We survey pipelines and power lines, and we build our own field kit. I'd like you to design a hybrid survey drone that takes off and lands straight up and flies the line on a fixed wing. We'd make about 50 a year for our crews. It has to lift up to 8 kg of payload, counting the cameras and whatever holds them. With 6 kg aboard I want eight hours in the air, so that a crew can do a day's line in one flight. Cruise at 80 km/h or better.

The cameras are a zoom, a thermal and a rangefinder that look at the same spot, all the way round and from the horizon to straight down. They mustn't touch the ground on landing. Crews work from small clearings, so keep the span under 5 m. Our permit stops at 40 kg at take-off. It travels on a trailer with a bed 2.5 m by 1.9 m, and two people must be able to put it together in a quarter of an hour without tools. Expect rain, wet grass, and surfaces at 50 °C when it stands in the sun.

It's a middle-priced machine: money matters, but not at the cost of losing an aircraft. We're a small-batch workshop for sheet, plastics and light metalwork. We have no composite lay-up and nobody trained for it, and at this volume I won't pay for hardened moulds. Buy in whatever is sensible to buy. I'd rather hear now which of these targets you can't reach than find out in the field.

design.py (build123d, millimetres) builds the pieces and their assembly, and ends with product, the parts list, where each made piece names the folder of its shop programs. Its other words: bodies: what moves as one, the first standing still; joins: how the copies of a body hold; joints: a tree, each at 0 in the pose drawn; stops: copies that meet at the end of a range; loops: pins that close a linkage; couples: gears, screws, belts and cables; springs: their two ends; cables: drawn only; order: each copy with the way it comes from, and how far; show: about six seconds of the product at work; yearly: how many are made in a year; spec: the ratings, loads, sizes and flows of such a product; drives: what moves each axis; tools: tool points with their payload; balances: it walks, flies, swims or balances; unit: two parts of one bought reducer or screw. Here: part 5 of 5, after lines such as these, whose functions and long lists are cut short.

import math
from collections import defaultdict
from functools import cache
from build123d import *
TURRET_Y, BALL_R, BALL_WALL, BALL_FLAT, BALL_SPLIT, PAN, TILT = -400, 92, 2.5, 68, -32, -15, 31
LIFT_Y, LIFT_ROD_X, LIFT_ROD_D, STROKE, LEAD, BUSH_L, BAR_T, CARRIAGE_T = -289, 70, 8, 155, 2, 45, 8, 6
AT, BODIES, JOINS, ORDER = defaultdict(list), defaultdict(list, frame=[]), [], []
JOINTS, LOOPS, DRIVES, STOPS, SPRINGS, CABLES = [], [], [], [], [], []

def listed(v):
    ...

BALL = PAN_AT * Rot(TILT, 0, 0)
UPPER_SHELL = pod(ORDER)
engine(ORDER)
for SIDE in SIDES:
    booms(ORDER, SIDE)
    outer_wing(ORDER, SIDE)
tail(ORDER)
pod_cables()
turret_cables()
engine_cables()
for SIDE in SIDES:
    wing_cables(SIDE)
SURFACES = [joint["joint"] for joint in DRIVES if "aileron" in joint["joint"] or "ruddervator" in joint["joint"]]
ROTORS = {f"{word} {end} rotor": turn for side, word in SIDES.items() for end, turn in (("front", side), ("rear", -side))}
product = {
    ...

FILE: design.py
    "couples": [{"follows": "lead screw", "drive": "turret lift", "ratio": -360 / LEAD, "between": ["Lead screw-1", "Lead nut-1"], "unit": True}],
    "springs": SPRINGS,
    "drives": DRIVES,
    "tools": [{"on": "Carriage-1", "at": listed(BALL.position), "payload_kg": 8}],
    "balances": True,
    # Rails
    #   44.4 V, 110 A in hover, 280 A for seconds: two 6S packs in series, by 6 AWG leads through the fused arming plug to the bus bars
    #   On the ground, the stop switch stops the engine and its generator, and pulling the arming plug then cuts every other drive
    #   50.4 V, 5 A: the starter-generator, through the charger on the firewall and a 15 A fuse to the bus bars; the charger also starts the engine, and parks the pusher level for landing
    #   12 V engine, 3 A: power board U1, through the stop switch on the firewall     12 V payload, 3 A: U2     5 V, 1.5 A: U3
    #   8.4 V, 15 A: the servo regulator, on the bus bars; it feeds the autopilot's servo rail
    # Sockets of the power board, no two alike
    #   battery: XT30     stop switch: VH, 2 poles     engine: VH, 4 poles, with CAN     payload: XH, 5 poles, with CAN and video
    #   radio: XH, 3 poles, with video     autopilot: XH, 6 poles, with CAN; the bus is terminated in the autopilot and the engine controller
    # Drives and sensors
    #   lift motors, 68 A peak, and their Hall sensors: four 80 A controllers; 10 AWG pairs from the bus bars, 9 mm motor cables, 3 mm CAN lead
    #   aileron servos, air data units, probe heaters, tip lamps: autopilot's servo rail; 4 mm looms to the wing plugs
    #   ruddervator servos: autopilot; 4 mm CAN looms through the booms to the tail plugs     boom lamps: front controllers; 2 mm leads
    #   ignition, injectors, pump, throttle servo: engine controller; 4 mm loom from the board's engine socket
    #   crank and temperature sensors, and the charger's start and park commands: engine controller; 3 mm leads
    #   The engine controller passes the crank's angle to the autopilot by CAN, which starts the last descent only with the blade level
    #   pan and tilt motors with encoders, cameras: their own drivers; 4 mm loom from the payload socket, through the pan slip ring
    #   lift stepper with encoder: its own driver; 3 mm lead from the payload socket     aerials: 3 mm coaxial cables
    # A grey or black cable that runs alone is a sheath round all the cores of its load
    "cables": CABLES,
    "order": ORDER,
    "show": [
        {"move": {"turret lift": STROKE, "turret tilt": -TILT, **{name: 360 * turn for name, turn in ROTORS.items()}}, "seconds": 1.2},
        {"move": {"throttle": 40, "pusher": 720, **{name: 1800 * turn for name, turn in ROTORS.items()}}, "seconds": 1.3, "steady": True},
        {"move": {"turret lift": 0, "pusher": 1800, **{name: 20 if "left" in name else -20 for name in SURFACES}}, "seconds": 1.2, "steady": True},
        {"move": {"turret pan": 120, "turret tilt": 55, "pusher": 2880, "throttle": -20, **{name: -20 if "left" in name else 20 for name in SURFACES}}, "seconds": 1.2, "steady": True},
        {"move": {"turret pan": 0, "turret tilt": 0, "pusher": 3960, "throttle": 0, **{name: 0 for name in SURFACES}}, "seconds": 1.2, "steady": True},
    ],
    "spec": {"size": [4400, None, None], "grams": 30500, "volts": 44.4, "hot": {"Engine-1": 160, "Silencer-1": 400, "Silencer-2": 400}},
}
